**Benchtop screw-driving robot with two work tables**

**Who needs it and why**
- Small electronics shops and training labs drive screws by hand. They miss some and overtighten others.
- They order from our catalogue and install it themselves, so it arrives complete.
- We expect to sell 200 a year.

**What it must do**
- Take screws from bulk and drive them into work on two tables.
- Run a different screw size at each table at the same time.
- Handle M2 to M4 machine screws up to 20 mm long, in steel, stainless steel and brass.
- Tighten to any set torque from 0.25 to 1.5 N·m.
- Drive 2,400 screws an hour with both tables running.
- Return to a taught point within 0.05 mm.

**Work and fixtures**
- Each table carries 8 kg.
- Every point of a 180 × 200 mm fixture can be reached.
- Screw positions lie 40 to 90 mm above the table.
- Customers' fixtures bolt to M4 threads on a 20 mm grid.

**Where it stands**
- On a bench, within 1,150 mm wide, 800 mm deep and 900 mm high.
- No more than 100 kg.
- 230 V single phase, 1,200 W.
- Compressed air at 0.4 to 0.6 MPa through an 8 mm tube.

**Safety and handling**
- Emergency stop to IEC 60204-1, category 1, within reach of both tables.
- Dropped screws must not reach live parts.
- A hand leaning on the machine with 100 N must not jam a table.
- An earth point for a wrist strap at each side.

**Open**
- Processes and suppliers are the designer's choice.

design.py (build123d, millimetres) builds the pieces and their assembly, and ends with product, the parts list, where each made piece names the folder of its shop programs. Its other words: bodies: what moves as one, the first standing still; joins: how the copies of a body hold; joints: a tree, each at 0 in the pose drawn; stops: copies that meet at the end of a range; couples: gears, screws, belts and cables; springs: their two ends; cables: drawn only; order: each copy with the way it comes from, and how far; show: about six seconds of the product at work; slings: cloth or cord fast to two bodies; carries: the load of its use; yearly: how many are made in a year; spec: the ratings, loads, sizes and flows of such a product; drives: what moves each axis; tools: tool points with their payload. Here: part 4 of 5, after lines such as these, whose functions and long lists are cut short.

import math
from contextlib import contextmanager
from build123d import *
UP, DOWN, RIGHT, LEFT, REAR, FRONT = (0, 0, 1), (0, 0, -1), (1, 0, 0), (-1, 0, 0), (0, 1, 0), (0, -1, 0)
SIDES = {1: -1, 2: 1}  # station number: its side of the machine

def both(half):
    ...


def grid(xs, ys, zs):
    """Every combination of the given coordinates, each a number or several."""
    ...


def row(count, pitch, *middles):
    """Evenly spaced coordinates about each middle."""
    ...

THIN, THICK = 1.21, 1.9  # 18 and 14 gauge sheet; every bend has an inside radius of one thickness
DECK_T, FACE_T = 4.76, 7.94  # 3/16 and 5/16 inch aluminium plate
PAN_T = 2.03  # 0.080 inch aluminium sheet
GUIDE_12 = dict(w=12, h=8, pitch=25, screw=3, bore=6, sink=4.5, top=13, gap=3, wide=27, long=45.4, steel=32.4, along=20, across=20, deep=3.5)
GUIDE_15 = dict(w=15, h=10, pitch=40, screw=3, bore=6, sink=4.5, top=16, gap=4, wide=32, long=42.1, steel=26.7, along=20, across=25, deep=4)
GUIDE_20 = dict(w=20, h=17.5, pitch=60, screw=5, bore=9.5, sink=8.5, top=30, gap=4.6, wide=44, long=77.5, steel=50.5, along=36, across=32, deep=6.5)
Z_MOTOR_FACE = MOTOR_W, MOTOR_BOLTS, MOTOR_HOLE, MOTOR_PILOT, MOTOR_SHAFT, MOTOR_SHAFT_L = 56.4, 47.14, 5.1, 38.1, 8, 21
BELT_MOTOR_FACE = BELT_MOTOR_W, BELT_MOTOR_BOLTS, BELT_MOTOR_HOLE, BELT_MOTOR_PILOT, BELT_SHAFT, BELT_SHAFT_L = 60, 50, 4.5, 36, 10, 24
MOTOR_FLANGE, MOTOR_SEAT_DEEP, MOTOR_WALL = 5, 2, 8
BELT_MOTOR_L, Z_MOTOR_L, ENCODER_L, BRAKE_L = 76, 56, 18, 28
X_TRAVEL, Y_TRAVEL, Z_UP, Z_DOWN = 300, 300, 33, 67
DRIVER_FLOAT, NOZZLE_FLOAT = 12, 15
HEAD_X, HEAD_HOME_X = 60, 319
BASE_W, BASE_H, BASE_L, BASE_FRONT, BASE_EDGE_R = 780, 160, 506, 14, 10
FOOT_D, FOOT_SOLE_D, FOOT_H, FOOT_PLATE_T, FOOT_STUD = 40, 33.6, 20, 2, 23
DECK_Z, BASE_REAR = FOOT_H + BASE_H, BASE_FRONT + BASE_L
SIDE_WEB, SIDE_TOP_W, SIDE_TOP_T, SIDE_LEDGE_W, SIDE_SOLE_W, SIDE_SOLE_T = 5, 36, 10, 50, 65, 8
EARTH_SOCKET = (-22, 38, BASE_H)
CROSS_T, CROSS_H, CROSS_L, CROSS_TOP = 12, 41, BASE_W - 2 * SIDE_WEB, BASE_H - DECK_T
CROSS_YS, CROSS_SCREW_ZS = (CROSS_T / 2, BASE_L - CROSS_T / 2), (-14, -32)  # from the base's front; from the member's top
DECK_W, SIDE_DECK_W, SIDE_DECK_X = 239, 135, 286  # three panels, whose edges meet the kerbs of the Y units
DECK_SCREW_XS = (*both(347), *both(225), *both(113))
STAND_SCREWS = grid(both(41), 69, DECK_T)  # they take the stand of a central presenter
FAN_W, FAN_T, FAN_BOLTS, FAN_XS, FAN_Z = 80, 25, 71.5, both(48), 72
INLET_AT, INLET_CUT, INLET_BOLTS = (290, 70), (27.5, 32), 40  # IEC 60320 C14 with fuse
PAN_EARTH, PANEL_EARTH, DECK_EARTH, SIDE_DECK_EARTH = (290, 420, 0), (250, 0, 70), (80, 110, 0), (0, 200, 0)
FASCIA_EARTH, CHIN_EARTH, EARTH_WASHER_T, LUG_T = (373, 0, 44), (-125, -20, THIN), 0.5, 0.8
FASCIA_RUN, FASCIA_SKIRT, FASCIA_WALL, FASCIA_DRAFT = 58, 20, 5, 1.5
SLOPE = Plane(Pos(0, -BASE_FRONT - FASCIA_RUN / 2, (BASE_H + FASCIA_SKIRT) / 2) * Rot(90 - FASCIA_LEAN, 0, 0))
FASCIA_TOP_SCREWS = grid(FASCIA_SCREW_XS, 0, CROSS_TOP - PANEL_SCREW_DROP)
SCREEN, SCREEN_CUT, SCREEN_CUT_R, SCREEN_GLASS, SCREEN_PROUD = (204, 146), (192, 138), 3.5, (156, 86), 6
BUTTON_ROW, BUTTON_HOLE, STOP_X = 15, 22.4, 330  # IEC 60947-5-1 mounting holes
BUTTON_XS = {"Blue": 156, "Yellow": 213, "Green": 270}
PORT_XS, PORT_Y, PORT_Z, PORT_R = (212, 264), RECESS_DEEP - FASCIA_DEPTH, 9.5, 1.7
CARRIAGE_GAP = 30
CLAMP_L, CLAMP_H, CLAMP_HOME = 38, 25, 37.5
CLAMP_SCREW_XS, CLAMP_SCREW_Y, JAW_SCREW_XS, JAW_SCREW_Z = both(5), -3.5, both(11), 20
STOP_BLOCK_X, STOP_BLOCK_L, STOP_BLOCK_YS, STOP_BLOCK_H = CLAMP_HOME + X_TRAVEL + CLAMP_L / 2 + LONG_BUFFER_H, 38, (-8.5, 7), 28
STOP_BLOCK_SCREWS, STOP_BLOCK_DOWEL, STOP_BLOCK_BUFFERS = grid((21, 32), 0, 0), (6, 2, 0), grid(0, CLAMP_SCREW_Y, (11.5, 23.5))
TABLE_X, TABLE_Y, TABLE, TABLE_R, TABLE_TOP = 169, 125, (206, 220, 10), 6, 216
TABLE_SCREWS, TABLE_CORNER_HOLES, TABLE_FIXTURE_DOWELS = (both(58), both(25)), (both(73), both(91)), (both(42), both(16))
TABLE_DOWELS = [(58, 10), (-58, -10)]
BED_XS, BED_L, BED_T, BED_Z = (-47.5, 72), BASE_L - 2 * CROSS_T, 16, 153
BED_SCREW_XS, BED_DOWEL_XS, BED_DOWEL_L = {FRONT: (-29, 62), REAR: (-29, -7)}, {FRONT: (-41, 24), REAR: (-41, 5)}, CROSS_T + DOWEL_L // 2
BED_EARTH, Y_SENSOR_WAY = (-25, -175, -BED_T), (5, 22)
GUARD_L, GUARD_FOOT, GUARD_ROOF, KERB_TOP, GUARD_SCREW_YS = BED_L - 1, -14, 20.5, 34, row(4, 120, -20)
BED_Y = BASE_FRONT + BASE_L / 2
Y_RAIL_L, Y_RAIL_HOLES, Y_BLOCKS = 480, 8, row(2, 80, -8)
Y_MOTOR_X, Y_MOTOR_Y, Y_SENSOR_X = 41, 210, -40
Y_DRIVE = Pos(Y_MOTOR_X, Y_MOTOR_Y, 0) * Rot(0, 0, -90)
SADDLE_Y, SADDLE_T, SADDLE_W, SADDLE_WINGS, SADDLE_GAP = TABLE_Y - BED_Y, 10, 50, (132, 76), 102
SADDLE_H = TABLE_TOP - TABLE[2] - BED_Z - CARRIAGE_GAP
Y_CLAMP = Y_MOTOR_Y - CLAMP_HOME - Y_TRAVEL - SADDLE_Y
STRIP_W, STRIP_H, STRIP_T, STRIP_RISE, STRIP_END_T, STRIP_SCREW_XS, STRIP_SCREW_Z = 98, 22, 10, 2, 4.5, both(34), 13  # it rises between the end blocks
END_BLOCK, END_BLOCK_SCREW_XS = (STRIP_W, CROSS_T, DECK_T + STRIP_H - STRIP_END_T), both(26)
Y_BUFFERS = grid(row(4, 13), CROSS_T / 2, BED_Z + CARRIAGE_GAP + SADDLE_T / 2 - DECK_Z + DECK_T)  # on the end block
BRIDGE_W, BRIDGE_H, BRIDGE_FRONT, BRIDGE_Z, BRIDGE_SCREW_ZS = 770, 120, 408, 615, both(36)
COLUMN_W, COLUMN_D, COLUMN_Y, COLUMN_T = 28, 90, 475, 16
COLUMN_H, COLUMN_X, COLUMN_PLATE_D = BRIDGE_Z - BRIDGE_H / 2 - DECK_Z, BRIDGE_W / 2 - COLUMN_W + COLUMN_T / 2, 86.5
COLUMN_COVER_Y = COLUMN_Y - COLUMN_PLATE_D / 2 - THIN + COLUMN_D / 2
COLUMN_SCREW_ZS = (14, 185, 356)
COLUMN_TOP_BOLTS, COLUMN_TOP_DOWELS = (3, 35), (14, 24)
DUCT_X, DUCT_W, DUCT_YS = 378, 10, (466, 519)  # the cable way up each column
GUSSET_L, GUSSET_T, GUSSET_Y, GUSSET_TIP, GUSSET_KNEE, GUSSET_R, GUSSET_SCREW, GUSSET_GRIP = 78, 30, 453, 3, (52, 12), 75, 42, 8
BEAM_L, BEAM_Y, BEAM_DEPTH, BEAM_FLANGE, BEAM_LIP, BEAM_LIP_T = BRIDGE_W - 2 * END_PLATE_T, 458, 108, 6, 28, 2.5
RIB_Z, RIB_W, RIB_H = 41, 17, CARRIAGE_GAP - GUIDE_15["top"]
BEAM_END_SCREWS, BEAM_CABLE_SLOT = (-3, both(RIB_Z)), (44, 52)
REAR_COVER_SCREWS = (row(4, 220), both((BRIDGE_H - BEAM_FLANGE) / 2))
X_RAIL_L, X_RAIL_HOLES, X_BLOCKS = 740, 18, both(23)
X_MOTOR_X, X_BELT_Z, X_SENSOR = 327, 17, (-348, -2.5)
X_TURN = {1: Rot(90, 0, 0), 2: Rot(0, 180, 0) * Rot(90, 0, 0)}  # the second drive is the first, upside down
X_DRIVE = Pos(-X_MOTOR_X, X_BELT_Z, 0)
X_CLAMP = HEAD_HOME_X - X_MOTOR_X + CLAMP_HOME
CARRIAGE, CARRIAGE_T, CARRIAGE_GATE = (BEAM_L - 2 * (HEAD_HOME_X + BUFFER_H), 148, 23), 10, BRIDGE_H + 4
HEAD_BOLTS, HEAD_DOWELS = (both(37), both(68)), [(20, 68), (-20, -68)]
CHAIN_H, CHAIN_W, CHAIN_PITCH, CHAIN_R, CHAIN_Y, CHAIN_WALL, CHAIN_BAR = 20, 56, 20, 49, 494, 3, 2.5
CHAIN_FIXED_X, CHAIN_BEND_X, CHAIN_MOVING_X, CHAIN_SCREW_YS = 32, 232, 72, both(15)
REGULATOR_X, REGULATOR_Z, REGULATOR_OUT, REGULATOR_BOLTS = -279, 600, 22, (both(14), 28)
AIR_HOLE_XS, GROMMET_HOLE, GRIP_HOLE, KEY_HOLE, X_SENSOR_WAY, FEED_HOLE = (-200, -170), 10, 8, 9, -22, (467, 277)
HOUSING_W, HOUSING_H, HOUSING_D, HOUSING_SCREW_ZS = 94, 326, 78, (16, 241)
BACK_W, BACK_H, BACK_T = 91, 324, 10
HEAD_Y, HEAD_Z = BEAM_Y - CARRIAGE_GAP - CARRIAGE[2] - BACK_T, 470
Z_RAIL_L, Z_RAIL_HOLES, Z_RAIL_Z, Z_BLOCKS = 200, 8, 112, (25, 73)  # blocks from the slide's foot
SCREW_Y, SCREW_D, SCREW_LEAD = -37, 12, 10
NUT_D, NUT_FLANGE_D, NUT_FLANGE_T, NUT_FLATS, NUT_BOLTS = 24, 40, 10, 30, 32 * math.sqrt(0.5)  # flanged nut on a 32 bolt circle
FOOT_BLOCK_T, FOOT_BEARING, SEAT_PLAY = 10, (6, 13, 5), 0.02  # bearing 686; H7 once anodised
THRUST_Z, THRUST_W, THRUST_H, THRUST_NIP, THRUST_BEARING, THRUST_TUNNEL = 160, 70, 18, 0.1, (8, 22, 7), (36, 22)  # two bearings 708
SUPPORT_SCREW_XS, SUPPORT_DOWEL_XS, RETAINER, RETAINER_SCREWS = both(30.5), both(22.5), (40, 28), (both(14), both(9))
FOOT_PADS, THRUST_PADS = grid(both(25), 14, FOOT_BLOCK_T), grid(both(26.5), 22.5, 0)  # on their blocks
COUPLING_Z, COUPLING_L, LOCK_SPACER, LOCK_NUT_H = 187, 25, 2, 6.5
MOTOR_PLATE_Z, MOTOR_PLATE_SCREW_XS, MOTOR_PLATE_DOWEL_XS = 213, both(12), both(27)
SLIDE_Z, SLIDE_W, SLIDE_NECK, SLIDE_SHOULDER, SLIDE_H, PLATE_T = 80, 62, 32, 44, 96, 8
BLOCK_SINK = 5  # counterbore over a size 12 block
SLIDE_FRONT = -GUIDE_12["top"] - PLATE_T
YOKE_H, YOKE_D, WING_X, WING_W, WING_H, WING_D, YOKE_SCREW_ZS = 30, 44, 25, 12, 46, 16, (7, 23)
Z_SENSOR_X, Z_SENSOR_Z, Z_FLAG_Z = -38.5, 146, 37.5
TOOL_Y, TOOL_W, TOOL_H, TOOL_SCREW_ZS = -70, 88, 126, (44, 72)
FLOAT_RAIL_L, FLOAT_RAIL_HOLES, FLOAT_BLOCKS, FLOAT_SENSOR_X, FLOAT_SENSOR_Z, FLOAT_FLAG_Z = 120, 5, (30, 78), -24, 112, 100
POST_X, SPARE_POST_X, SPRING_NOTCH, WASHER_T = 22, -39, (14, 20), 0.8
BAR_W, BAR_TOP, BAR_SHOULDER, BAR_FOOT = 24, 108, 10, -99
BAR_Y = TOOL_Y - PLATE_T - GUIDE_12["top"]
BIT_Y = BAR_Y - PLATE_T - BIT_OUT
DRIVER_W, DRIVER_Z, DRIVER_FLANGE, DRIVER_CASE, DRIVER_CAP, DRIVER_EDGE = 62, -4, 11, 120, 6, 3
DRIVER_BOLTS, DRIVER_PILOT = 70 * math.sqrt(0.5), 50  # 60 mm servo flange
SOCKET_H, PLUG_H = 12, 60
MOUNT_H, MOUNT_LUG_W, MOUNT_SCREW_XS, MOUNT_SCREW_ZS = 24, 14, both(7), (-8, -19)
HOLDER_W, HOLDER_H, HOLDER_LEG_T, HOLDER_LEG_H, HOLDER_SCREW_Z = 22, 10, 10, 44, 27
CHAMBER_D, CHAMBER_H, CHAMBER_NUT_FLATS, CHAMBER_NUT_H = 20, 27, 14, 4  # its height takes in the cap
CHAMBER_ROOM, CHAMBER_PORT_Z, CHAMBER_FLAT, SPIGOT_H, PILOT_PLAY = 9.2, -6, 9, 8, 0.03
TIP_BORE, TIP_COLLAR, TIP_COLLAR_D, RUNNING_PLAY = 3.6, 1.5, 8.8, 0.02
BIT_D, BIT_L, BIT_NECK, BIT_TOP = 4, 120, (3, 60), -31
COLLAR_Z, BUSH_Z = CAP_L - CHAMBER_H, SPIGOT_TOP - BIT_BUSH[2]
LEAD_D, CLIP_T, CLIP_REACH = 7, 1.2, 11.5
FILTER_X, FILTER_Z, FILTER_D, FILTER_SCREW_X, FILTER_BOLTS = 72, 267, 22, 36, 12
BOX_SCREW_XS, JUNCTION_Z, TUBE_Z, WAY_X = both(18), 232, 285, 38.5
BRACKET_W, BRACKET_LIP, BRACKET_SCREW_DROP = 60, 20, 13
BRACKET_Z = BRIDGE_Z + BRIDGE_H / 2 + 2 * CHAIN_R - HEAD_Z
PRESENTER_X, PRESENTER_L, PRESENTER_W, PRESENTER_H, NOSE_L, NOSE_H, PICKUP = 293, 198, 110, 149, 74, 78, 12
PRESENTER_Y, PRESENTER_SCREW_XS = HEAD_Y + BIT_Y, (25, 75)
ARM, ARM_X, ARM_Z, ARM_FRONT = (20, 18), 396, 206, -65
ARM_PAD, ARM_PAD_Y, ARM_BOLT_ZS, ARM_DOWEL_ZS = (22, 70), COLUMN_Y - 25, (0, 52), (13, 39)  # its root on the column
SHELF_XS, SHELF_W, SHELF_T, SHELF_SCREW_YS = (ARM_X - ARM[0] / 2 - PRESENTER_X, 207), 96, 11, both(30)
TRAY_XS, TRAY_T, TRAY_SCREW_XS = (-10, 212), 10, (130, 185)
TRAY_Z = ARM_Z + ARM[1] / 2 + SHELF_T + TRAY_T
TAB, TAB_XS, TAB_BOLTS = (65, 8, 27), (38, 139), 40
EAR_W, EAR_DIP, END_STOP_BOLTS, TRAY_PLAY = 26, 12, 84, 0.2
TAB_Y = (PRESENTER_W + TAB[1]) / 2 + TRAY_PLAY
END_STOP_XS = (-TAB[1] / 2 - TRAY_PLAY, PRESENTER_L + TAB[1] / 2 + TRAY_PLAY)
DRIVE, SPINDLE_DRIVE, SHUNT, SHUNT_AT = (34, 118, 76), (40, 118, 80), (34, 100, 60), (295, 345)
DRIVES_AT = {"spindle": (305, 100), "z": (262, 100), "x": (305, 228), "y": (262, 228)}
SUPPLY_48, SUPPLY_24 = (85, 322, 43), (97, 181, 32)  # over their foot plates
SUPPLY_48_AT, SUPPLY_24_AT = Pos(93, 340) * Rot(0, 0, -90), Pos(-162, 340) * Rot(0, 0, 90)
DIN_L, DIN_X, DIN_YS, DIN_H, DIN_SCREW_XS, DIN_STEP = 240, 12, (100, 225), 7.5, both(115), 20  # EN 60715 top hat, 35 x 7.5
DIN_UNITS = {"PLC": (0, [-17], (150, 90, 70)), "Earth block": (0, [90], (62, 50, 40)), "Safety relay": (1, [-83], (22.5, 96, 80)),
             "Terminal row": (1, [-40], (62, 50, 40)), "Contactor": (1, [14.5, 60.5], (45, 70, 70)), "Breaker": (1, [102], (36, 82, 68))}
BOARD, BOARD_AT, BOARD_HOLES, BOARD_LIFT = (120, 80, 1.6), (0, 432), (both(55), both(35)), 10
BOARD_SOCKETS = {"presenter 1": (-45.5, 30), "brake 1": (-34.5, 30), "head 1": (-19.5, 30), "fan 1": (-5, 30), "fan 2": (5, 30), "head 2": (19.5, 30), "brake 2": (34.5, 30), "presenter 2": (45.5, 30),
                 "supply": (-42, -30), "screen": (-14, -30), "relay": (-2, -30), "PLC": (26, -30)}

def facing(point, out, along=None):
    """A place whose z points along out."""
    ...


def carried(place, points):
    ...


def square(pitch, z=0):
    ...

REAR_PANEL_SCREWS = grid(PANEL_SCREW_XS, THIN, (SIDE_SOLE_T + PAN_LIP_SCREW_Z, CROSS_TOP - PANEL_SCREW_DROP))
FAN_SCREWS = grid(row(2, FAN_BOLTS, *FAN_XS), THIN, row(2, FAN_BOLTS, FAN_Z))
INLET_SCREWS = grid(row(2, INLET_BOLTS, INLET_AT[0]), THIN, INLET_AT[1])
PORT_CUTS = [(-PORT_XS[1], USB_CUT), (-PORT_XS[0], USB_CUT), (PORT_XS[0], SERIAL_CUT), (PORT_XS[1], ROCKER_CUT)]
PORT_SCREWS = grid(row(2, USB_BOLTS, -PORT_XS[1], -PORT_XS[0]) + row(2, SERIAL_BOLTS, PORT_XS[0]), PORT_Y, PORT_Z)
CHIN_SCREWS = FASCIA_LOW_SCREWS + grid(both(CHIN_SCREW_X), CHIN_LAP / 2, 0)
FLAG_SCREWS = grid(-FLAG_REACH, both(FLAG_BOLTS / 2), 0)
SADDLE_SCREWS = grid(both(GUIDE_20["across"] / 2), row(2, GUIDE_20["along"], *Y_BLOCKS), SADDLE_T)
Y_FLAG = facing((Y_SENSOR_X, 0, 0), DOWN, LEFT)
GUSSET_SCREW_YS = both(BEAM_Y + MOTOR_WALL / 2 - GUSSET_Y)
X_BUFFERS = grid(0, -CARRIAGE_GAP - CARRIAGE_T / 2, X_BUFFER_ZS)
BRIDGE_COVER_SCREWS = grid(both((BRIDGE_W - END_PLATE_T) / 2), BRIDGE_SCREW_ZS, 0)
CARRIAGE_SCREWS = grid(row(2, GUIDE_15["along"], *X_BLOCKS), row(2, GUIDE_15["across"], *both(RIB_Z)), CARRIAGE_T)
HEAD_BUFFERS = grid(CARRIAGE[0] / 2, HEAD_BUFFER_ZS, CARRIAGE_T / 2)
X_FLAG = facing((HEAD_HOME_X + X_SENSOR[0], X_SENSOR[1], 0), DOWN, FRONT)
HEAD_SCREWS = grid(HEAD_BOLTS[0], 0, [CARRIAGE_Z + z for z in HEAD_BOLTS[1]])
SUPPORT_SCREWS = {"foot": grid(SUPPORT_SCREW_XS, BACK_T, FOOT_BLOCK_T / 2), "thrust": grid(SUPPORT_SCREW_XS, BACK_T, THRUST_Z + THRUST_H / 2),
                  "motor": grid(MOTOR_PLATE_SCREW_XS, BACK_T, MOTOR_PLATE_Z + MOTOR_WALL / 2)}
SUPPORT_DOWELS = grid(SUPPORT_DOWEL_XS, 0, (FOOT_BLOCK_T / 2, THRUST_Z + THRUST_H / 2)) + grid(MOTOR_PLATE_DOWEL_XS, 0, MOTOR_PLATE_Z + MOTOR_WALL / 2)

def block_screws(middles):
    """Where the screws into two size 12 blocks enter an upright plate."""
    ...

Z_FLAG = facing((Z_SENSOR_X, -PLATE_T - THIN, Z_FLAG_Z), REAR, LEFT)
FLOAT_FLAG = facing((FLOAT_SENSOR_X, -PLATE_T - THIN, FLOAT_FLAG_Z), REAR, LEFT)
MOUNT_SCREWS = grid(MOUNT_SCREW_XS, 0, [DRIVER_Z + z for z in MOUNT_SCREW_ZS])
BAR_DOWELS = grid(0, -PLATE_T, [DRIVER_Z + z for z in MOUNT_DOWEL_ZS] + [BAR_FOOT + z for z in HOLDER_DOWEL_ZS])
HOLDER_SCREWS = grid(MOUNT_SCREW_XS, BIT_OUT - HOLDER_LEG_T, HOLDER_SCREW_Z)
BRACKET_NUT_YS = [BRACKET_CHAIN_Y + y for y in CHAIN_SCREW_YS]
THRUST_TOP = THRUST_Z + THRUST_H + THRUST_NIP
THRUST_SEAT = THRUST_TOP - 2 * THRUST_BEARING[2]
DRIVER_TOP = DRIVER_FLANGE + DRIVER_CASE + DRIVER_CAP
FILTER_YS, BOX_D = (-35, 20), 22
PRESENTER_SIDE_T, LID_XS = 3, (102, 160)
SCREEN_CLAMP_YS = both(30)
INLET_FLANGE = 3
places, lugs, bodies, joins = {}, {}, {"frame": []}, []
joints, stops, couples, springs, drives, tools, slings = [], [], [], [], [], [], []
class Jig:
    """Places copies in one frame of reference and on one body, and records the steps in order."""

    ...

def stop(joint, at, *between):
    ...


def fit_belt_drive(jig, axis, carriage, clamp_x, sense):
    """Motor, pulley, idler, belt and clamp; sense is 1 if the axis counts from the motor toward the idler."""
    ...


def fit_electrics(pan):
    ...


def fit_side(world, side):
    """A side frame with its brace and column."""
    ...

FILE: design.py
def fit_y_unit(world, n, side, members):
    bed = world.at(Pos(side * TABLE_X, BED_Y, BED_Z))
    saddle = bed.at(Pos(0, SADDLE_Y, CARRIAGE_GAP), f"table {n}")
    with bed.group("Y unit", UP, 520):
        bed.fit("Y bed")
        _, travel = fit_belt_drive(bed.at(Y_DRIVE), f"y{n}", saddle.body, CLAMP_HOME + Y_TRAVEL, -1)
        bed.at(Rot(0, 0, 90)).rail("Y rail", GUIDE_20, Y_RAIL_HOLES)
        bed.at(Pos(Y_SENSOR_X, SADDLE_Y, 0) * Rot(0, 0, 90)).sensor()
        for y in reversed(Y_BLOCKS):
            saddle.fit("Y guide block", Pos(0, y, -CARRIAGE_GAP) * Rot(0, 0, 90), FRONT, 200)
        bed.fit("Y side guard", facing((BED_XS[0], 0, 0), LEFT, UP), LEFT, 20)
        bed.fit("Y belt guard", Pos(0, 0, GUARD_ROOF), RIGHT, 40)
        for out, x in zip((LEFT, RIGHT), BED_XS):
            bed.screws(4, 8, out, grid(x, GUARD_SCREW_YS, -BED_T / 2), THIN, "Button")
        bed.earth(f"bed {side}", facing(BED_EARTH, DOWN, (0, -side, 0)))
    for out, member in members.items():
        pins = bed.several("Bed dowel", out, grid(BED_DOWEL_XS[out], out[1] * (BASE_L / 2 - BED_DOWEL_L), -BED_T / 2), BED_DOWEL_L + 2)
        joins.extend([pin, member, "press"] for pin in pins)
        bed.screws(6, 16, out, grid(BED_SCREW_XS[out], out[1] * BASE_L / 2, -BED_T / 2), -6.5)
    saddle.joint(f"y{n}", "slide", world, REAR, travel)


def fit_table(world, n, side):
    """The saddle, the cover strip and the table above it."""
    strip, table = world.at(Pos(side * TABLE_X, BASE_FRONT, DECK_Z)), world.at(Pos(side * TABLE_X, TABLE_Y, TABLE_TOP - TABLE[2]), f"table {n}")
    saddle = table.at(Pos(0, 0, -SADDLE_H))
    with saddle.group("saddle", UP, 40):
        rider = saddle.fit("Saddle")
        saddle.dowels(rider, UP, [(x, y, SADDLE_H) for x, y in TABLE_DOWELS])
        saddle.fit("Long flag", Y_FLAG, DOWN, 10)
        saddle.at(Y_FLAG).screws(3, 8, UP, FLAG_SCREWS, THIN)
    saddle.screws(5, 10, UP, SADDLE_SCREWS, -5)
    saddle.screws(4, 12, UP, grid(Y_MOTOR_X + CLAMP_SCREW_Y, [Y_CLAMP + x for x in CLAMP_SCREW_XS], SADDLE_T), -4.5)
    for y, turn, end in zip(CROSS_YS, (0, 180), (0, Y_TRAVEL)):
        block = strip.at(Pos(0, y, -DECK_T) * Rot(0, 0, turn))
        with block.group("end block", UP, 40):
            block.fit("Y end block")
            stop(f"y{n}", end, rider, block.several("End buffer", REAR, Y_BUFFERS, 15)[0])
        block.screws(4, 25, UP, grid(END_BLOCK_SCREW_XS, 0, END_BLOCK[2]), -4.5)
    strip.fit("Y cover strip", Pos(0, 0, STRIP_H), UP, 40)
    strip.screws(4, 12, UP, grid(0, CROSS_YS, STRIP_H), 0, "Button")
    strip.fit("Y strip cap", facing((0, 0, 0), FRONT, RIGHT), UP, 40)
    strip.screws(4, 8, FRONT, grid(STRIP_SCREW_XS, 0, STRIP_SCREW_Z), THIN, "Button")
    tools.append({"on": table.fit("Table", Rot(0, 0, 90 - 90 * side), UP, 40), "at": table.point(0, 0, TABLE[2]), "payload_kg": 8})
    table.screws(5, 12, UP, grid(*TABLE_SCREWS, TABLE[2]), -5.5)


def fit_fascia(fascia):
    slope = fascia.at(SLOPE.location)
    with fascia.group("fascia", FRONT, 80):
        shell = fascia.fit("Fascia")
        for (x, _), name in zip(PORT_CUTS, ("USB port", "USB port", "Serial port")):
            fascia.fit(name, facing((x, PORT_Y, PORT_Z), FRONT, RIGHT), REAR, 80)
        fascia.screws(3, 8, FRONT, PORT_SCREWS, 0, "Button")
        fascia.earth("fascia", facing(FASCIA_EARTH, REAR, DOWN))
        switch = [fascia.copy(name, facing((PORT_XS[1], PORT_Y, PORT_Z), FRONT, RIGHT)) for name in ("Power switch", "Power rocker")]
        fascia.step(switch, FRONT, 40)
        joins.append([switch[0], shell, "snap"])
        for side in SIDES.values():
            for colour, x in BUTTON_XS.items():
                button = slope.at(Pos(side * x, BUTTON_ROW, 0))
                button.step([button.copy("Button body"), button.copy(f"{colour} button")], UP, 50)
                button.fit("Button nut", Pos(0, 0, -FASCIA_WALL - 3), DOWN, 70)
            mushroom = slope.at(Pos(side * STOP_X, BUTTON_ROW, 0))
            mushroom.step([mushroom.copy(f"Stop {part}") for part in ("body", "mushroom", "disc")], UP, 50)
            mushroom.fit("Stop nut", Pos(0, 0, -FASCIA_WALL - 6), DOWN, 70)
            mushroom.fit("Stop contacts", Location(), DOWN, 70)
        screen = slope.copy("Touchscreen")
        slope.step([screen, slope.copy("Screen glass")], UP, 60)
        for edge in (slope, slope.at(Rot(0, 0, 180))):
            for y in SCREEN_CLAMP_YS:
                joins.append([edge.fit("Screen clamp", Pos(SCREEN_CUT[0] / 2 - 0.5, y, 0), RIGHT, 4, DOWN, 80), screen, "clamp"])
    fascia.screws(4, 20, REAR, FASCIA_TOP_SCREWS, CROSS_T, then=(UP, 60))
    chin = fascia.at(Pos(0, 0, -THIN))
    with chin.group("chin plate", DOWN, 12, FRONT, 110):
        chin.fit("Chin plate")
        chin.earth("chin", Pos(*CHIN_EARTH) * Rot(0, 0, -90), THIN)
    chin.screws(4, 8, DOWN, CHIN_SCREWS, 0, "Button")


def fit_rear_panel(panel):
    with panel.group("rear panel", REAR, 60):
        panel.fit("Rear panel")
        panel.step([panel.copy("Fan", facing((x, 0, FAN_Z), FRONT, RIGHT)) for x in FAN_XS], FRONT, 20)
        panel.screws(4, 35, REAR, FAN_SCREWS, 0, "Button")
        panel.several("Fan nut", FRONT, carried(Pos(0, -THIN - FAN_T, 0), FAN_SCREWS), 15)
        panel.fit("Mains inlet", facing((INLET_AT[0], THIN, INLET_AT[1]), REAR, LEFT), REAR, 40)
        panel.screws(3, 10, REAR, INLET_SCREWS, INLET_FLANGE, "Sunk")
        panel.several("Inlet nut", FRONT, carried(Pos(0, -THIN, 0), INLET_SCREWS), 40)
        panel.earth("rear panel", facing(PANEL_EARTH, FRONT, RIGHT), THIN)
    panel.screws(4, 8, REAR, REAR_PANEL_SCREWS, 0, "Button")


def fit_deck(deck):
    for side, name, point in ((0, "Deck", DECK_EARTH), *[(s, "Side deck", SIDE_DECK_EARTH) for s in SIDES.values()]):
        panel = deck.at(Pos(side * SIDE_DECK_X, 0, 0))
        with panel.group("deck", UP, 400):
            panel.fit(name)
            panel.earth(f"deck {side}", facing(point, DOWN, RIGHT))
    deck.screws(4, 10, UP, grid(DECK_SCREW_XS, CROSS_YS, DECK_T), 0, "Button")
    deck.screws(4, 6, UP, STAND_SCREWS)


def fit_bridge(world):
    beam = world.at(Pos(0, BEAM_Y, BRIDGE_Z))
    riders = {n: beam.at(turn * Pos(-HEAD_X, 0, CARRIAGE_GAP), f"head {n}") for n, turn in X_TURN.items()}
    with beam.group("bridge", UP, 40):
        web = beam.fit("Bridge beam")
        for n, turn in X_TURN.items():
            clamp, travel = fit_belt_drive(beam.at(turn * X_DRIVE), f"x{n}", riders[n].body, X_MOTOR_X - HEAD_X + X_CLAMP, -1)
            block = beam.at(turn * X_DRIVE * Pos(STOP_BLOCK_X, 0, 0))
            block.dowels(web, UP, [STOP_BLOCK_DOWEL])
            with block.group("stop block", UP, 60):
                block.fit("X stop block")
                stop(f"x{n}", travel[0], clamp, block.several("Long end buffer", LEFT, STOP_BLOCK_BUFFERS, 15)[0])
            block.screws(5, 30, UP, carried(Pos(0, 0, STOP_BLOCK_H), STOP_BLOCK_SCREWS), -5.5)
            beam.at(turn * Pos(*X_SENSOR)).sensor()
            riders[n].joint(f"x{n}", "slide", world, LEFT, travel, after={f"z{n}": Z_UP, f"x{3 - n}": -travel[0]})  # each counts outward; the controller keeps the bits 110 apart
        for turn in X_TURN.values():
            beam.at(turn * Pos(0, RIB_Z, RIB_H)).rail("X rail", GUIDE_15, X_RAIL_HOLES)
        carriages = {}
        for n, rider in riders.items():
            for x in reversed(X_BLOCKS):
                rider.step([rider.copy("X guide block", Pos(x, y, -GUIDE_15["top"])) for y in both(RIB_Z)], LEFT, 380)
            with rider.group("X carriage", UP, 40):
                carriages[n] = rider.fit("X carriage")
                rider.dowels(carriages[n], UP, [(x, y, CARRIAGE[2]) for x, y in HEAD_DOWELS])
                rider.several("End buffer", RIGHT, HEAD_BUFFERS, 15)
                rider.fit("Long flag", X_FLAG, DOWN, 10)
                rider.at(X_FLAG).screws(3, 8, UP, FLAG_SCREWS, THIN)
            rider.screws(3, 8, UP, CARRIAGE_SCREWS, -5)
            rider.screws(4, 12, UP, grid([X_CLAMP + x for x in CLAMP_SCREW_XS], X_BELT_Z + CLAMP_SCREW_Y, CARRIAGE_T), -4.5)
    for n, side in SIDES.items():
        out, top = (side, 0, 0), DECK_Z + COLUMN_H
        world.screws(8, 20, UP, grid(side * COLUMN_X, [COLUMN_Y + y for y in COLUMN_TOP_BOLTS], top), BEAM_FLANGE, then=(out, 30))
        gusset = world.at(Pos(side * (COLUMN_X - COLUMN_T / 2), GUSSET_Y, top) * Rot(0, 0, 90 + 90 * side))
        gusset.fit("Gusset", Location(), DOWN, 20)
        gusset.screws(4, 16, RIGHT, grid(2 * GUSSET_GRIP, GUSSET_SCREW_YS, -GUSSET_SCREW), -GUSSET_GRIP, then=(RIGHT, 20, FRONT, 150))
        gusset.screws(4, 16, DOWN, [(GUSSET_SCREW, side * GUSSET_SCREW_YS[0], -2 * GUSSET_GRIP)], -GUSSET_GRIP)
        end = beam.at(Pos(side * BEAM_L / 2, 0, 0))
        with end.group("end plate", out, 30):
            end.fit(f"{HAND[side]} end plate")
            stop(f"x{n}", HEAD_HOME_X - HEAD_X, carriages[n], end.several("End buffer", (-side, 0, 0), X_BUFFERS, 15)[0])
        beam.screws(5, 16, out, grid(side * BRIDGE_W / 2, *BEAM_END_SCREWS), -5.5)
        cover = world.fit(f"{HAND[side]} column cover", facing((side * BRIDGE_W / 2, COLUMN_COVER_Y, DECK_Z), (-side, 0, 0), (0, -side, 0)), out, 40)
        world.screws(4, 8, FRONT, grid(side * COLUMN_X, COLUMN_COVER_Y - COLUMN_D / 2, [DECK_Z + z for z in COLUMN_SCREW_ZS]), 0, "Button")
        joins.append([world.fit("Cord grip", facing((side * BRIDGE_W / 2, *FEED_HOLE), out), out, 15), cover, "snap"])
    rear = beam.at(Pos(0, BEAM_DEPTH, 0))
    regulator = rear.at(Pos(REGULATOR_X, THICK, REGULATOR_Z - BRIDGE_Z))
    with rear.group("rear cover", REAR, 20):
        regulator.clinch(rear.fit("Bridge rear cover"), 4, FRONT, grid(REGULATOR_BOLTS[0], -THICK, REGULATOR_BOLTS[1]))
    rear.screws(3, 8, REAR, grid(REAR_COVER_SCREWS[0], THICK, REAR_COVER_SCREWS[1]))
    rear.step([rear.copy("Air grommet", facing((x, 0, REGULATOR_Z - BRIDGE_Z), REAR)) for x in AIR_HOLE_XS], REAR, 15)
    regulator.step([regulator.copy("Air regulator"), regulator.copy("Regulator knob")], REAR, 20)
    regulator.screws(4, 6, REAR, grid(REGULATOR_BOLTS[0], 2, REGULATOR_BOLTS[1]))


def upright(x, y, z):
    """On a face that looks to the front, with x pointing up."""
    return facing((x, y, z), FRONT, UP)


def fit_z_unit(head, n):
    """Guide, ball screw and motor on the back plate."""
    slide = head.at(Pos(0, -GUIDE_12["top"], SLIDE_Z), f"slide {n}")
    yoke, axis, rotor = slide.at(Pos(0, -PLATE_T, 0)), head.at(Pos(0, SCREW_Y, 0)), head.at(Pos(0, SCREW_Y, 0), f"z{n} rotor")
    head.dowels(head.fit("Z back plate"), FRONT, SUPPORT_DOWELS)
    head.at(upright(0, 0, Z_RAIL_Z)).rail("Z rail", GUIDE_12, Z_RAIL_HOLES)
    head.at(upright(Z_SENSOR_X, 0, Z_SENSOR_Z)).sensor()
    for z in Z_BLOCKS:
        slide.fit("Z guide block", upright(0, GUIDE_12["top"], z), UP, 260)
    with slide.group("slide", FRONT, 30):
        plate = slide.fit("Z slide")
        slide.dowels(plate, FRONT, grid(both(WING_X), -PLATE_T, YOKE_H / 2))
    slide.screws(3, 6, FRONT, block_screws(Z_BLOCKS), -BLOCK_SINK)
    slide.fit("Short flag", Z_FLAG, FRONT, 30)
    slide.at(Z_FLAG).screws(3, 8, DOWN, FLAG_SCREWS)
    with axis.group("ball screw", FRONT, 60):
        nut = yoke.at(Pos(0, SCREW_Y - SLIDE_FRONT, YOKE_H))
        carrier, pair = yoke.fit("Z yoke"), [rotor.copy("Ball screw"), nut.copy("Ball nut")]
        axis.step(pair, UP, 120)
        nut.screws(4, 16, UP, square(NUT_BOLTS, NUT_FLANGE_T))
        with axis.group("thrust block", UP, 50):
            block = axis.fit("Z thrust block", Pos(0, 0, THRUST_Z))
            for k in range(2):
                axis.bearing("Thrust bearing", Pos(0, 0, THRUST_SEAT + k * THRUST_BEARING[2]), rotor.body, UP, 20)
            axis.fit("Bearing retainer", Pos(0, 0, THRUST_TOP), UP, 10)
            axis.screws(3, 8, UP, grid(*RETAINER_SCREWS, THRUST_TOP), THICK)
            stop(f"z{n}", Z_UP, plate, axis.at(Pos(0, 0, THRUST_Z)).pads(block, DOWN, THRUST_PADS)[0])
        rotor.fit("Lock spacer", Pos(0, 0, THRUST_TOP), UP, 30)
        rotor.fit("Lock nut", Pos(0, 0, THRUST_TOP + LOCK_SPACER), UP, 30)
        joins.append([axis.bearing("Foot bearing", Pos(0, 0, FOOT_BLOCK_T - FOOT_BEARING[2]), rotor.body, DOWN, 15)[0], pair[0], "press"])
        with axis.group("foot block", DOWN, 20):
            block = axis.fit("Z foot block")
            stop(f"z{n}", -Z_DOWN, carrier, axis.pads(block, UP, FOOT_PADS)[0])
    head.screws(4, 12, REAR, SUPPORT_SCREWS["thrust"] + SUPPORT_SCREWS["foot"], -4.5)
    yoke.screws(4, 45, FRONT, grid(both(WING_X), -YOKE_D, YOKE_SCREW_ZS), -5.5)
    coupling = rotor.fit("Coupling", Pos(0, 0, COUPLING_Z), UP, 150)
    axis.fit("Z motor plate", Pos(0, 0, MOTOR_PLATE_Z), FRONT, 80)
    head.screws(4, 12, REAR, SUPPORT_SCREWS["motor"], -4.5)
    face = MOTOR_PLATE_Z + MOTOR_WALL
    motor = [jig.copy(name, facing((0, 0, face), DOWN, LEFT)) for jig, name in ((axis, "Z motor"), (rotor, "Z motor rotor"))]
    axis.step(motor, UP, 130)
    axis.screws(4, 12, UP, square(MOTOR_BOLTS, face), MOTOR_FLANGE)
    joins.extend([coupling, shaft, "clamp"] for shaft in (pair[0], motor[1]))
    slide.joint(f"z{n}", "slide", head, UP, (-Z_DOWN, Z_UP))
    rotor.joint(f"z{n} motor", "hinge", head, UP)
    couples.append({"follows": f"z{n} motor", "drive": f"z{n}", "ratio": -360 / SCREW_LEAD, "between": pair, "unit": True})
    drives.append({"joint": f"z{n}", "by": motor, "rated": 200, "peak": 600, "speed": 300, "brake": True})  # 0.36 and 1.1 N m on a lead of 10; 1800 rpm


def fit_tool(head, n):
    """Tool plate, floating driver and suction nozzle."""
    plate, bar = head.at(Pos(0, TOOL_Y, 0), f"slide {n}"), head.at(Pos(0, BAR_Y, 0), f"driver {n}")
    driver, holder = head.at(Pos(0, BIT_Y, DRIVER_Z), bar.body), head.at(Pos(0, BIT_Y, BAR_FOOT), bar.body)
    spindle, tip, post = driver.at(body=f"spindle {n}"), holder.at(Pos(0, 0, COLLAR_Z), f"nozzle {n}"), plate.at(Pos(POST_X, -PLATE_T / 2, 0))
    with plate.group("tool plate", FRONT, 40):
        carrier = plate.fit("Tool plate")
        plate.at(upright(0, -PLATE_T, TOOL_H / 2)).rail("Float rail", GUIDE_12, FLOAT_RAIL_HOLES)
        plate.at(upright(FLOAT_SENSOR_X, -PLATE_T, FLOAT_SENSOR_Z)).sensor()
        for z in FLOAT_BLOCKS:
            bar.fit("Float guide block", upright(0, GUIDE_12["top"], z), UP, 130)
        with bar.group("float bar", FRONT, 50):
            bar.dowels(bar.fit("Float bar"), FRONT, BAR_DOWELS)
            mount = driver.fit("Driver mount", Location(), FRONT, 40)
            bar.screws(4, 16, REAR, MOUNT_SCREWS)
            holder.fit("Nozzle holder", Location(), FRONT, 80)
            holder.screws(4, 16, FRONT, HOLDER_SCREWS)
            bar.fit("Short flag", FLOAT_FLAG, FRONT, 90)
            bar.at(FLOAT_FLAG).screws(3, 8, DOWN, FLAG_SCREWS, 0, "Button")
            with holder.group("chamber", DOWN, 20):
                chamber = holder.fit("Vacuum chamber")
                joins.append([holder.fit("Bit bush", Pos(0, 0, BUSH_Z), UP, 10), chamber, "press"])
                holder.fit("Vacuum fitting", facing((0, CHAMBER_FLAT, CHAMBER_PORT_Z), REAR), REAR, 10)
            holder.fit("Chamber nut", Pos(0, 0, HOLDER_H), UP, 10, FRONT, 60)
            spring = post.fit("Float spring", Pos(0, 0, -DRIVER_FLOAT), UP, 130)
        bar.screws(3, 6, FRONT, block_screws(FLOAT_BLOCKS), -BLOCK_SINK)
        with post.group("float post", DOWN, 200):
            post.screws(4, 80, DOWN, [(0, 0, SPRING_NOTCH[1] + 13 - 80)], 0, "Hex")
            post.fit("Float stop nut", facing((0, 0, DRIVER_Z - MOUNT_H - WASHER_T), DOWN), UP, 70)  # drawn up against the sleeve, it locks the post
            washer = post.fit("Post washer", facing((0, 0, DRIVER_Z - MOUNT_H), DOWN), UP, 70)
            post.fit("Post sleeve", Pos(0, 0, DRIVER_Z - MOUNT_H), UP, 70)
        with plate.group("spare post", DOWN, 70):  # for a wider tool; with this driver it carries nothing
            plate.screws(4, 50, DOWN, [(SPARE_POST_X, -PLATE_T / 2, 10 - 50)])
            plate.fit("Jam nut", facing((SPARE_POST_X, -PLATE_T / 2, 0), DOWN), UP, 20)
    plate.screws(4, 10, FRONT, grid(both(WING_X), -PLATE_T, TOOL_SCREW_ZS), -4.5)
    with driver.group("screwdriver", UP, 60, FRONT, 80):
        unit = [driver.copy(f"Driver {part}") for part in ("case", "flange", "cap", "socket")] + [spindle.copy("Driver spindle")]
        driver.step(unit)
        driver.fit("Driver plug", Pos(0, 0, DRIVER_TOP + SOCKET_H), UP, 15)
    driver.screws(5, 25, DOWN, square(DRIVER_BOLTS, -MOUNT_H), -6)
    bit = spindle.fit("Bit", Pos(0, 0, BIT_TOP), DOWN, 90, FRONT, 80)
    joins.append([bit, unit[-1], "snap"])
    inner_spring = holder.fit("Nozzle spring", Pos(0, 0, COLLAR_Z + TIP_COLLAR), DOWN, 70, FRONT, 80)
    with holder.group("nozzle", DOWN, 50, FRONT, 80):
        cap, nozzle = holder.fit("Nozzle cap", Pos(0, 0, -CHAMBER_H)), tip.fit("Nozzle tip", Location(), UP, 50)
    bar.joint(f"float{n}", "slide", plate, UP, (0, DRIVER_FLOAT))
    spindle.joint(f"spindle{n}", "hinge", bar, DOWN)
    tip.joint(f"nozzle{n}", "slide", bar, UP, (0, NOZZLE_FLOAT))
    stop(f"float{n}", 0, mount, washer)
    stop(f"float{n}", DRIVER_FLOAT, mount, carrier)
    stop(f"nozzle{n}", 0, nozzle, cap)
    stop(f"nozzle{n}", NOZZLE_FLOAT, nozzle, chamber)
    springs.append({"copy": spring, "from": [plate.body, post.point(0, 0, SPRING_NOTCH[1])], "to": [bar.body, post.point(0, 0, -DRIVER_FLOAT)]})
    springs.append({"copy": inner_spring, "from": [bar.body, holder.point(0, 0, BUSH_Z)], "to": [tip.body, tip.point(0, 0, TIP_COLLAR)]})
    drives.append({"joint": f"spindle{n}", "by": [unit[0], unit[-1]], "rated": 0.64, "peak": 1.9, "speed": 18000})
    tools.append({"on": bit, "at": spindle.point(0, 0, BIT_TOP - BIT_L), "payload_kg": 3})


def fit_head(world, n, side):
    head = world.at(Pos(side * HEAD_X, HEAD_Y, HEAD_Z), f"head {n}")
    back = head.at(Pos(0, BACK_T, 0))
    with head.group("head", FRONT, 160):
        fit_z_unit(head, n)
        back.fit("Junction box", Pos(0, 0, JUNCTION_Z), REAR, 30)
        back.fit("Ejector", Pos(0, 0, FILTER_Z) * Rot(0, 90 + 90 * side, 0), REAR, 30)
        back.screws(3, 25, REAR, grid(BOX_SCREW_XS, BOX_D, (JUNCTION_Z, FILTER_Z)), -4)
        back.fit("Vacuum filter", Pos(side * FILTER_X, 0, FILTER_Z) * Rot(0, 90 - 90 * side, 0), REAR, 70)
        back.screws(3, 10, REAR, grid(side * FILTER_SCREW_X, 3, row(2, FILTER_BOLTS, FILTER_Z)))
        with back.group("chain bracket", REAR, 30):
            bracket = back.fit("Chain bracket", Pos(0, 0, BRACKET_Z) * Rot(0, 180, 0))
            back.clinch(bracket, 4, DOWN, grid(side * (CHAIN_MOVING_X - HEAD_X), BRACKET_NUT_YS, BRACKET_Z - THICK))
        back.screws(4, 10, REAR, grid(BOX_SCREW_XS, THICK, BRACKET_Z - BRACKET_SCREW_DROP))
    head.screws(5, 16, FRONT, HEAD_SCREWS, -5.5)
    fit_tool(head, n)
    head.fit("Z housing", facing((0, BACK_T - HOUSING_D, 0), REAR, LEFT), UP, 330)
    low, high = grid(side * HOUSING_W / 2, BACK_T / 2, HOUSING_SCREW_ZS)
    head.fit("Lead clip", facing(high, (side, 0, 0), UP), (side, 0, 0), 2, FRONT, 200)
    head.screws(4, 10, (side, 0, 0), [high], 2 * CLIP_T, "Button", then=(FRONT, 200))
    head.screws(4, 8, (side, 0, 0), [low], 0, "Button", then=(FRONT, 200))
    head.screws(4, 8, (-side, 0, 0), grid(-side * HOUSING_W / 2, BACK_T / 2, HOUSING_SCREW_ZS), 0, "Button", then=(FRONT, 200))
    top = BRIDGE_Z + BRIDGE_H / 2
    chain = world.fit("Drag chain", Pos(side * CHAIN_FIXED_X, CHAIN_Y, top + CHAIN_H / 2) * Rot(0, 0, 90 - 90 * side), REAR, 180)
    ys = [CHAIN_Y + y for y in CHAIN_SCREW_YS]
    world.screws(4, 8, UP, grid(side * CHAIN_FIXED_X, ys, top), CHAIN_BAR, "Button")
    world.at(body=head.body).screws(4, 8, UP, grid(side * CHAIN_MOVING_X, ys, top + 2 * CHAIN_R), CHAIN_BAR, "Button")
    slings.append([chain, world.body, head.body])


def fit_presenter(world, side):
    out = (side, 0, 0)
    world.fit(f"{HAND[side]} shelf arm", Pos(side * ARM_X, PRESENTER_Y, ARM_Z), out, 30)
    world.screws(8, 40, out, grid(side * (ARM_X + ARM[0] / 2), ARM_PAD_Y, [ARM_Z + z for z in ARM_BOLT_ZS]))
    tray = world.at(Pos(side * PRESENTER_X, PRESENTER_Y, TRAY_Z) * Rot(0, 0, 90 - 90 * side))
    tray.fit("Shelf plate", Pos(0, 0, -TRAY_T - SHELF_T), UP, 30)
    tray.screws(6, 16, UP, grid(ARM_X - PRESENTER_X, SHELF_SCREW_YS, -TRAY_T), -6.5)
    with tray.group("tray", UP, 30):
        ends = END_STOP_XS if side < 0 else END_STOP_XS[:1]  # the right tray is open at its outer end
        tray.fit("Presenter tray")
        tray.step([tray.copy("Tray tab", Pos(*p)) for p in grid(TAB_XS, both(TAB_Y), 0)] + [tray.copy("Tray end stop", Pos(x, 0, 0)) for x in ends], UP, 30)
        tray.screws(4, 12, DOWN, grid(row(2, TAB_BOLTS, *TAB_XS), both(TAB_Y), -TRAY_T) + grid(ends, both(END_STOP_BOLTS / 2), -TRAY_T), -4.5)
    tray.screws(5, 12, UP, grid(TRAY_SCREW_XS, SHELF_SCREW_YS, 0), -5.5)
    sides = [tray.copy("Presenter side", Pos(0, y, 0)) for y in both((PRESENTER_W - PRESENTER_SIDE_T) / 2)]
    tray.step([tray.copy(f"Presenter {part}") for part in ("body", "lid", "escapement", "controls")] + sides, UP, 40)
    tray.screws(4, 12, DOWN, grid(PRESENTER_SCREW_XS, 0, -TRAY_T), -4.5)


HAND = {-1: "Left", 1: "Right"}
WORLD = Jig()
BASE = WORLD.at(Pos(0, BASE_FRONT, FOOT_H))
PAN = BASE.at(Pos(0, 0, SIDE_SOLE_T + PAN_T))

fit_electrics(PAN)
for side in SIDES.values():
    fit_side(WORLD, side)
MEMBERS = {out: BASE.fit(f"{name} cross member", Pos(0, y, CROSS_TOP), out, 30) for name, y, out in zip(("Front", "Rear"), CROSS_YS, (FRONT, REAR))}
for out in (LEFT, RIGHT):
    BASE.screws(5, 16, out, grid(out[0] * BASE_W / 2, CROSS_YS, [CROSS_TOP + z for z in CROSS_SCREW_ZS]), 0, "Sunk")
for n, side in SIDES.items():
    fit_y_unit(WORLD, n, side, MEMBERS)
fit_fascia(BASE)
fit_rear_panel(BASE.at(Pos(0, BASE_L, 0)))
fit_deck(BASE.at(Pos(0, 0, CROSS_TOP)))
for n, side in SIDES.items():
    fit_table(WORLD, n, side)
fit_bridge(WORLD)
for n, side in SIDES.items():
    fit_head(WORLD, n, side)
BRIDGE_FACE = WORLD.at(facing((0, BRIDGE_FRONT, BRIDGE_Z), REAR, LEFT))
BRIDGE_FACE.fit("Bridge front cover", Location(), LEFT, BRIDGE_W + 10)
BRIDGE_FACE.screws(4, 16, DOWN, BRIDGE_COVER_SCREWS, 0, "Button")
for side in SIDES.values():
    fit_presenter(WORLD, side)


# Rails:
#   230 V 7.5 A   inlet fused 10 A -> rocker switch -> breaker -> 24 V supply, and through two contactors in series -> 48 V supply
#                 earth: inlet -> screw on the pan -> earth block -> every panel round the mains, both Y beds, and the wrist-strap sockets
#   48 V 33 A     48 V supply -> two 6 mm2 wires -> terminal row -> six stepper drives, fused 5 A each; two spindle drives and the shunt regulator, fused 10 A each
#                 all eight axes at their ratings give 780 W and draw 21 A; each spindle drive limits its input to 400 W, so the peak is 30 A
#   24 V 6.5 A    24 V supply -> interface board, fused 4 A -> PLC, touchscreen, safety relay, fans, sensors, valves; through the safety relay -> contactors and brakes
#   12 V 1 A      converter on the interface board -> both presenters
# Loads and inputs:
#   X, Y and Z motors, 2.8 A: one stepper drive each, by a 6 mm cable of 0.75 mm2 cores; their encoders: the same drive, by a screened 5 mm cable
#   spindles, 5 A, and 15 A for the 0.2 s of tightening: one spindle drive each, by the green 7 mm lead of three 0.75 mm2 cores and a screened encoder quad, on 16 A contacts
#   Z brakes, 0.2 A: a switch on the interface board each, by a 3 mm lead to the Z drive's terminals and on in the motor cable
#   vacuum valves, vacuum switches, Z home and float sensors: junction box -> 5 mm head cable -> interface board -> PLC
#   X and Y home sensors, and six buttons: PLC inputs, by a multi-core lead each; screw-ready signals: presenter lead -> interface board -> PLC
#   drives: enable with pulse and direction, or RS-485, from the PLC, by a 4 mm cable each; fans: interface board, by a 3 mm lead each
# Emergency stop, IEC 60204-1 category 1:
#   both stops lie in series on the two channels of the safety relay; its instant contact has the PLC brake all axes into the shunt regulator
#   0.3 s later its delayed contacts drop both contactors and take the 24 V off the brake coils, whatever the program or a transistor does
#   the contactors' mirror contacts lie in its feedback loop, so a welded one bars the reset; the supply's soft start charges the drives
# Air: regulator -> 6 mm tube -> valve and ejector on each head; vacuum: nozzle -> chamber -> 4 mm tube -> filter -> ejector
cables = []

POWER, SIGNAL, MAINS, EARTH, GREEN, AIR = "black rubber", "grey plastic", "brown plastic", "green-yellow plastic", "#4fb43c plastic", "clear"
LEVEL, HIGH_LEVEL, BEND = 126, 133, 3.2  # the two heights of the looms under the beds; bend radius in diameters
CONSOLE, INLET = BASE.at(SLOPE.location), BASE.at(Pos(INLET_AT[0], BASE_L + THIN - 32, INLET_AT[1]))


def cable(d, finish, *way):
    """A cable round the corners (x, y, z) or (x, y, z, radius); a Jig among them gives the frame and body of those that follow."""
    jig, corners = WORLD, []
    for item in way:
        if isinstance(item, Jig):
            jig = item
        else:
            corners.append((jig.body, Vector(jig.point(*item[:3])), item[3] if len(item) > 3 else BEND * d))
    legs = [(b[1] - a[1]).normalized() for a, b in zip(corners, corners[1:])]
    points = [(*corners[0][:2], legs[0])]
    for (body, corner, radius), before, after in zip(corners[1:], legs, legs[1:]):
        reach = radius * math.tan(math.radians(before.get_angle(after)) / 2)
        arc = [(corner - before * reach, before), (corner + after * reach, after)]
        if before.dot(after) < -0.1:  # a bend of more than a right angle gets a point on its crown
            arc.insert(1, (corner + (after - before).normalized() * (math.hypot(reach, radius) - radius), (before + after).normalized()))
        for point, heading in arc:
            if (point - points[-1][1]).dot(heading + points[-1][2]) > 1:
                points.append((body, point, heading))
    points.append((*corners[-1][:2], legs[-1]))
    cables.append({"d": d, "finish": finish, "through": [[body, [round(v, 2) for v in point], [round(v, 4) for v in heading]] for body, point, heading in points]})


def rising(terminal, level=LEVEL):
    return [terminal, (*terminal[:2], level)]


def falling(terminal, level=LEVEL):
    return rising(terminal, level)[::-1]


def jumper(d, finish, start, end, level=LEVEL):
    cable(d, finish, *rising(start, level), *falling(end, level))


def din_terminal(name, edge, number, copy=0):
    rail, xs, (width, length, height) = DIN_UNITS[name]
    return PAN.point(row(int(width // 10), 10, xs[copy])[number], DIN_YS[rail] + edge[1] * (length / 2 - 11), DIN_H + height - DIN_STEP)


def drive_terminal(axis, side, number):
    x, y = DRIVES_AT[axis]
    return PAN.point(side * x, row(5, 20, y)[number], (SPINDLE_DRIVE if axis == "spindle" else DRIVE)[2])


def supply_terminal(size, at, x):
    return PAN.at(at).point(x, 18 - size[1] / 2, size[2])


def board_socket(name):
    return PAN.at(Pos(*BOARD_AT)).point(*BOARD_SOCKETS[name], BOARD_LIFT + BOARD[2])


def from_console(x, y, depth):
    return [CONSOLE.point(x, y, -depth), CONSOLE.point(x, y, -depth - 20)]


def from_port(x, depth):
    """Out of the back of a port in the fascia's recess, and up over the lip of the pan."""
    return [BASE.point(x, y, z) for y, z in ((PORT_Y + depth, PORT_Z), (-22, PORT_Z), (-22, 45), (30, 45))]


def into_front(name, number, level=110):
    x, y, z = din_terminal(name, FRONT, number)
    return [(x, y - 32, level), *falling((x, y, z), level)]


def round_y_motor(side, socket):
    return [*rising(board_socket(socket), HIGH_LEVEL), *grid((side * 75, side * 300), 425, HIGH_LEVEL)]


def up_column(side, lane, z, level=LEVEL, x=DUCT_X):
    return [(side * (DUCT_X - 50), lane, level), (side * x, lane, level), (side * x, lane, z)]


def through_chain(side, head, lane, z):
    """From inside the beam, up through its slot and round the drag chain; what follows rides on the head."""
    low, far = BRIDGE_Z + (BRIDGE_H + CHAIN_H) / 2, side * (CHAIN_BEND_X + CHAIN_R)
    return [(side * 5, lane, z), (side * 5, lane, low), (far, lane, low, CHAIN_R), (far, lane, low + 2 * CHAIN_R, CHAIN_R), head]


def wire_base():
    cable(5, MAINS, INLET, (7, 0, 3), (7, -30, 3), (42, -100, -25), (42, -445, -25), WORLD, *from_port(PORT_XS[1] + 5, 18)[::-1])
    cable(5, MAINS, *from_port(PORT_XS[1] - 5, 18), *into_front("Breaker", 1))
    jumper(5, MAINS, din_terminal("Breaker", REAR, 2), din_terminal("Contactor", REAR, 2, 1), 116)
    jumper(5, MAINS, din_terminal("Contactor", FRONT, 2, 1), din_terminal("Contactor", FRONT, 2), 112)
    jumper(5, MAINS, din_terminal("Contactor", REAR, 2), supply_terminal(SUPPLY_48, SUPPLY_48_AT, 30), 112)
    jumper(5, MAINS, din_terminal("Breaker", REAR, 0), supply_terminal(SUPPLY_24, SUPPLY_24_AT, -30), 104)
    for pole, x in enumerate((-15, -30)):
        jumper(5, POWER, supply_terminal(SUPPLY_48, SUPPLY_48_AT, x), din_terminal("Terminal row", REAR, pole), 96)
    jumper(5, POWER, din_terminal("Terminal row", FRONT, 5), supply_terminal(SHUNT, Pos(*SHUNT_AT), 0))
    jumper(4, POWER, supply_terminal(SUPPLY_24, SUPPLY_24_AT, 30), board_socket("supply"), 80)
    jumper(6, SIGNAL, board_socket("PLC"), din_terminal("PLC", REAR, 7))
    jumper(4, SIGNAL, board_socket("relay"), din_terminal("Safety relay", REAR, 0), 121)
    for copy in range(2):
        jumper(4, SIGNAL, din_terminal("Safety relay", REAR, 1), din_terminal("Contactor", REAR, 0, copy), 121)
    jumper(4, SIGNAL, din_terminal("Safety relay", FRONT, 1), din_terminal("PLC", REAR, 0), 112)
    cable(4, POWER, *from_console(-50, 0, 28), *grid(-115, (55, 416), 84), *falling(board_socket("screen"), 84))
    cable(4, SIGNAL, *from_console(15, 0, 28), *into_front("PLC", 7))
    cable(4, SIGNAL, *from_port(-PORT_XS[0], 22)[:3], *from_console(-60, -30, 28)[::-1])
    cable(4, SIGNAL, *from_port(-PORT_XS[1], 22), *into_front("PLC", 2))
    cable(4, SIGNAL, *from_port(PORT_XS[0], 22), *into_front("PLC", 12))


def wire_earth():
    def to_block(edge, number, level):
        return [WORLD, *falling(din_terminal("Earth block", edge, number), level)]

    def from_lug(name):
        return [lugs[name], (0, 16, 0), (0, 34, 0), WORLD]

    cable(3, EARTH, *from_lug("pan"), INLET, (0, -18, 7), (0, 0, 7))
    for number, name in enumerate(("pan", "rear panel")):
        cable(3, EARTH, *from_lug(name), (255, 425, 116), *to_block(REAR, 3 + number, 116))
    cable(3, EARTH, *from_lug("chin"), (CHIN_EARTH[0] + 34, -6, 70), *into_front("Earth block", 2, 70))
    cable(3, EARTH, *from_lug("fascia"), *into_front("Earth block", 4, 74))
    cable(3, EARTH, *from_lug("deck 0"), (-20, 60, 124), *into_front("Earth block", 3, 118))
    for n, side in SIDES.items():
        cable(3, EARTH, *from_lug(f"deck {side}"), (side * SIDE_DECK_X, 140, 122), *to_block(REAR, n, 122))
        cable(3, EARTH, *from_lug(f"bed {side}"), *to_block(REAR, 5 * (side < 0), 122))
        x, y = side * (BASE_W / 2 + EARTH_SOCKET[0]), BASE_FRONT + EARTH_SOCKET[1]
        cable(3, EARTH, (x, y, DECK_Z - 16), (x, y, 128), *to_block(FRONT, n - 1, 128))


def wire_station(n, side):
    """Everything between the pan and one side's console, table, bridge and presenter."""
    for k, axis in enumerate(("y", "x", "z", "spindle")):
        jumper(5, POWER, din_terminal("Terminal row", (0, side, 0), 1 + k + side), drive_terminal(axis, side, 0), HIGH_LEVEL if side < 0 else LEVEL + 1)
        jumper(4, SIGNAL, din_terminal("PLC", REAR, 7 + side * (2 + k)), drive_terminal(axis, side, 1))
    for k, x in enumerate(BUTTON_XS.values()):
        cable(4, SIGNAL, *from_console(side * x, BUTTON_ROW, 32), *into_front("PLC", 7 + side * (2 + k)))
    cable(4, SIGNAL, *from_console(side * (STOP_X - 8), BUTTON_ROW, 44), (side * 225, 52, 118), *into_front("Safety relay", n - 1, 118))
    fan_x, fan_z = side * (FAN_XS[1] - 29), FOOT_H + FAN_Z + 36
    cable(3, POWER, (fan_x, BASE_REAR - FAN_T, fan_z), (fan_x, BASE_REAR - 2 * FAN_T, fan_z), *falling(board_socket(f"fan {n}"), fan_z))
    jumper(3, POWER, board_socket(f"brake {n}"), drive_terminal("z", side, 2), 121)
    bed, beam = WORLD.at(Pos(side * TABLE_X, BED_Y, BED_Z)), WORLD.at(Pos(0, BEAM_Y, BRIDGE_Z) * X_TURN[n])
    socket_z = -MOTOR_WALL - BELT_MOTOR_L - ENCODER_L / 2
    for d, finish, number, pin, lane in ((6, POWER, 4, -8, 504.3), (5, SIGNAL, 3, 8, 498.3)):
        socket = [(pin, -BELT_MOTOR_W / 2 - 20, socket_z), (pin, -BELT_MOTOR_W / 2, socket_z)]
        y_socket, x_socket = ([motor.point(*p) for p in socket] for motor in (bed.at(Pos(Y_MOTOR_X, Y_MOTOR_Y, 0)), beam.at(X_DRIVE)))
        cable(d, finish, *rising(drive_terminal("y", side, number)), *falling(y_socket[0]), y_socket[1])
        cable(d, finish, *rising(drive_terminal("x", side, number)), *up_column(side, lane, x_socket[0][2]), *x_socket)
    sensor = bed.at(Pos(Y_SENSOR_X, SADDLE_Y, 9))
    cable(2.5, SIGNAL, sensor.point(Y_SENSOR_WAY[0], 3, 0), *rising(sensor.point(*Y_SENSOR_WAY, 0)), *falling(din_terminal("PLC", FRONT, 7 + side * 6)))
    lane = 481.3
    lead = [beam.point(X_SENSOR[0], y, z) for y, z in ((X_SENSOR_WAY, BEAM_Y - lane), (X_SENSOR_WAY, 9), (X_SENSOR[1] - 6.7, 9))]
    cable(2.5, SIGNAL, *rising(din_terminal("PLC", REAR, 7 + side), HIGH_LEVEL), *up_column(side, lane, lead[0][2], HIGH_LEVEL), *lead)
    (lane, z), plug_x = FEED_HOLE, side * (PRESENTER_X + PRESENTER_L + 3)
    cable(3.8, POWER, *round_y_motor(side, f"presenter {n}"), *up_column(side, lane, z, HIGH_LEVEL, DUCT_X - 2.7),
          (side * 440, lane, z, 40), (plug_x, 340, z, 60), (plug_x, PRESENTER_Y + 5, z))
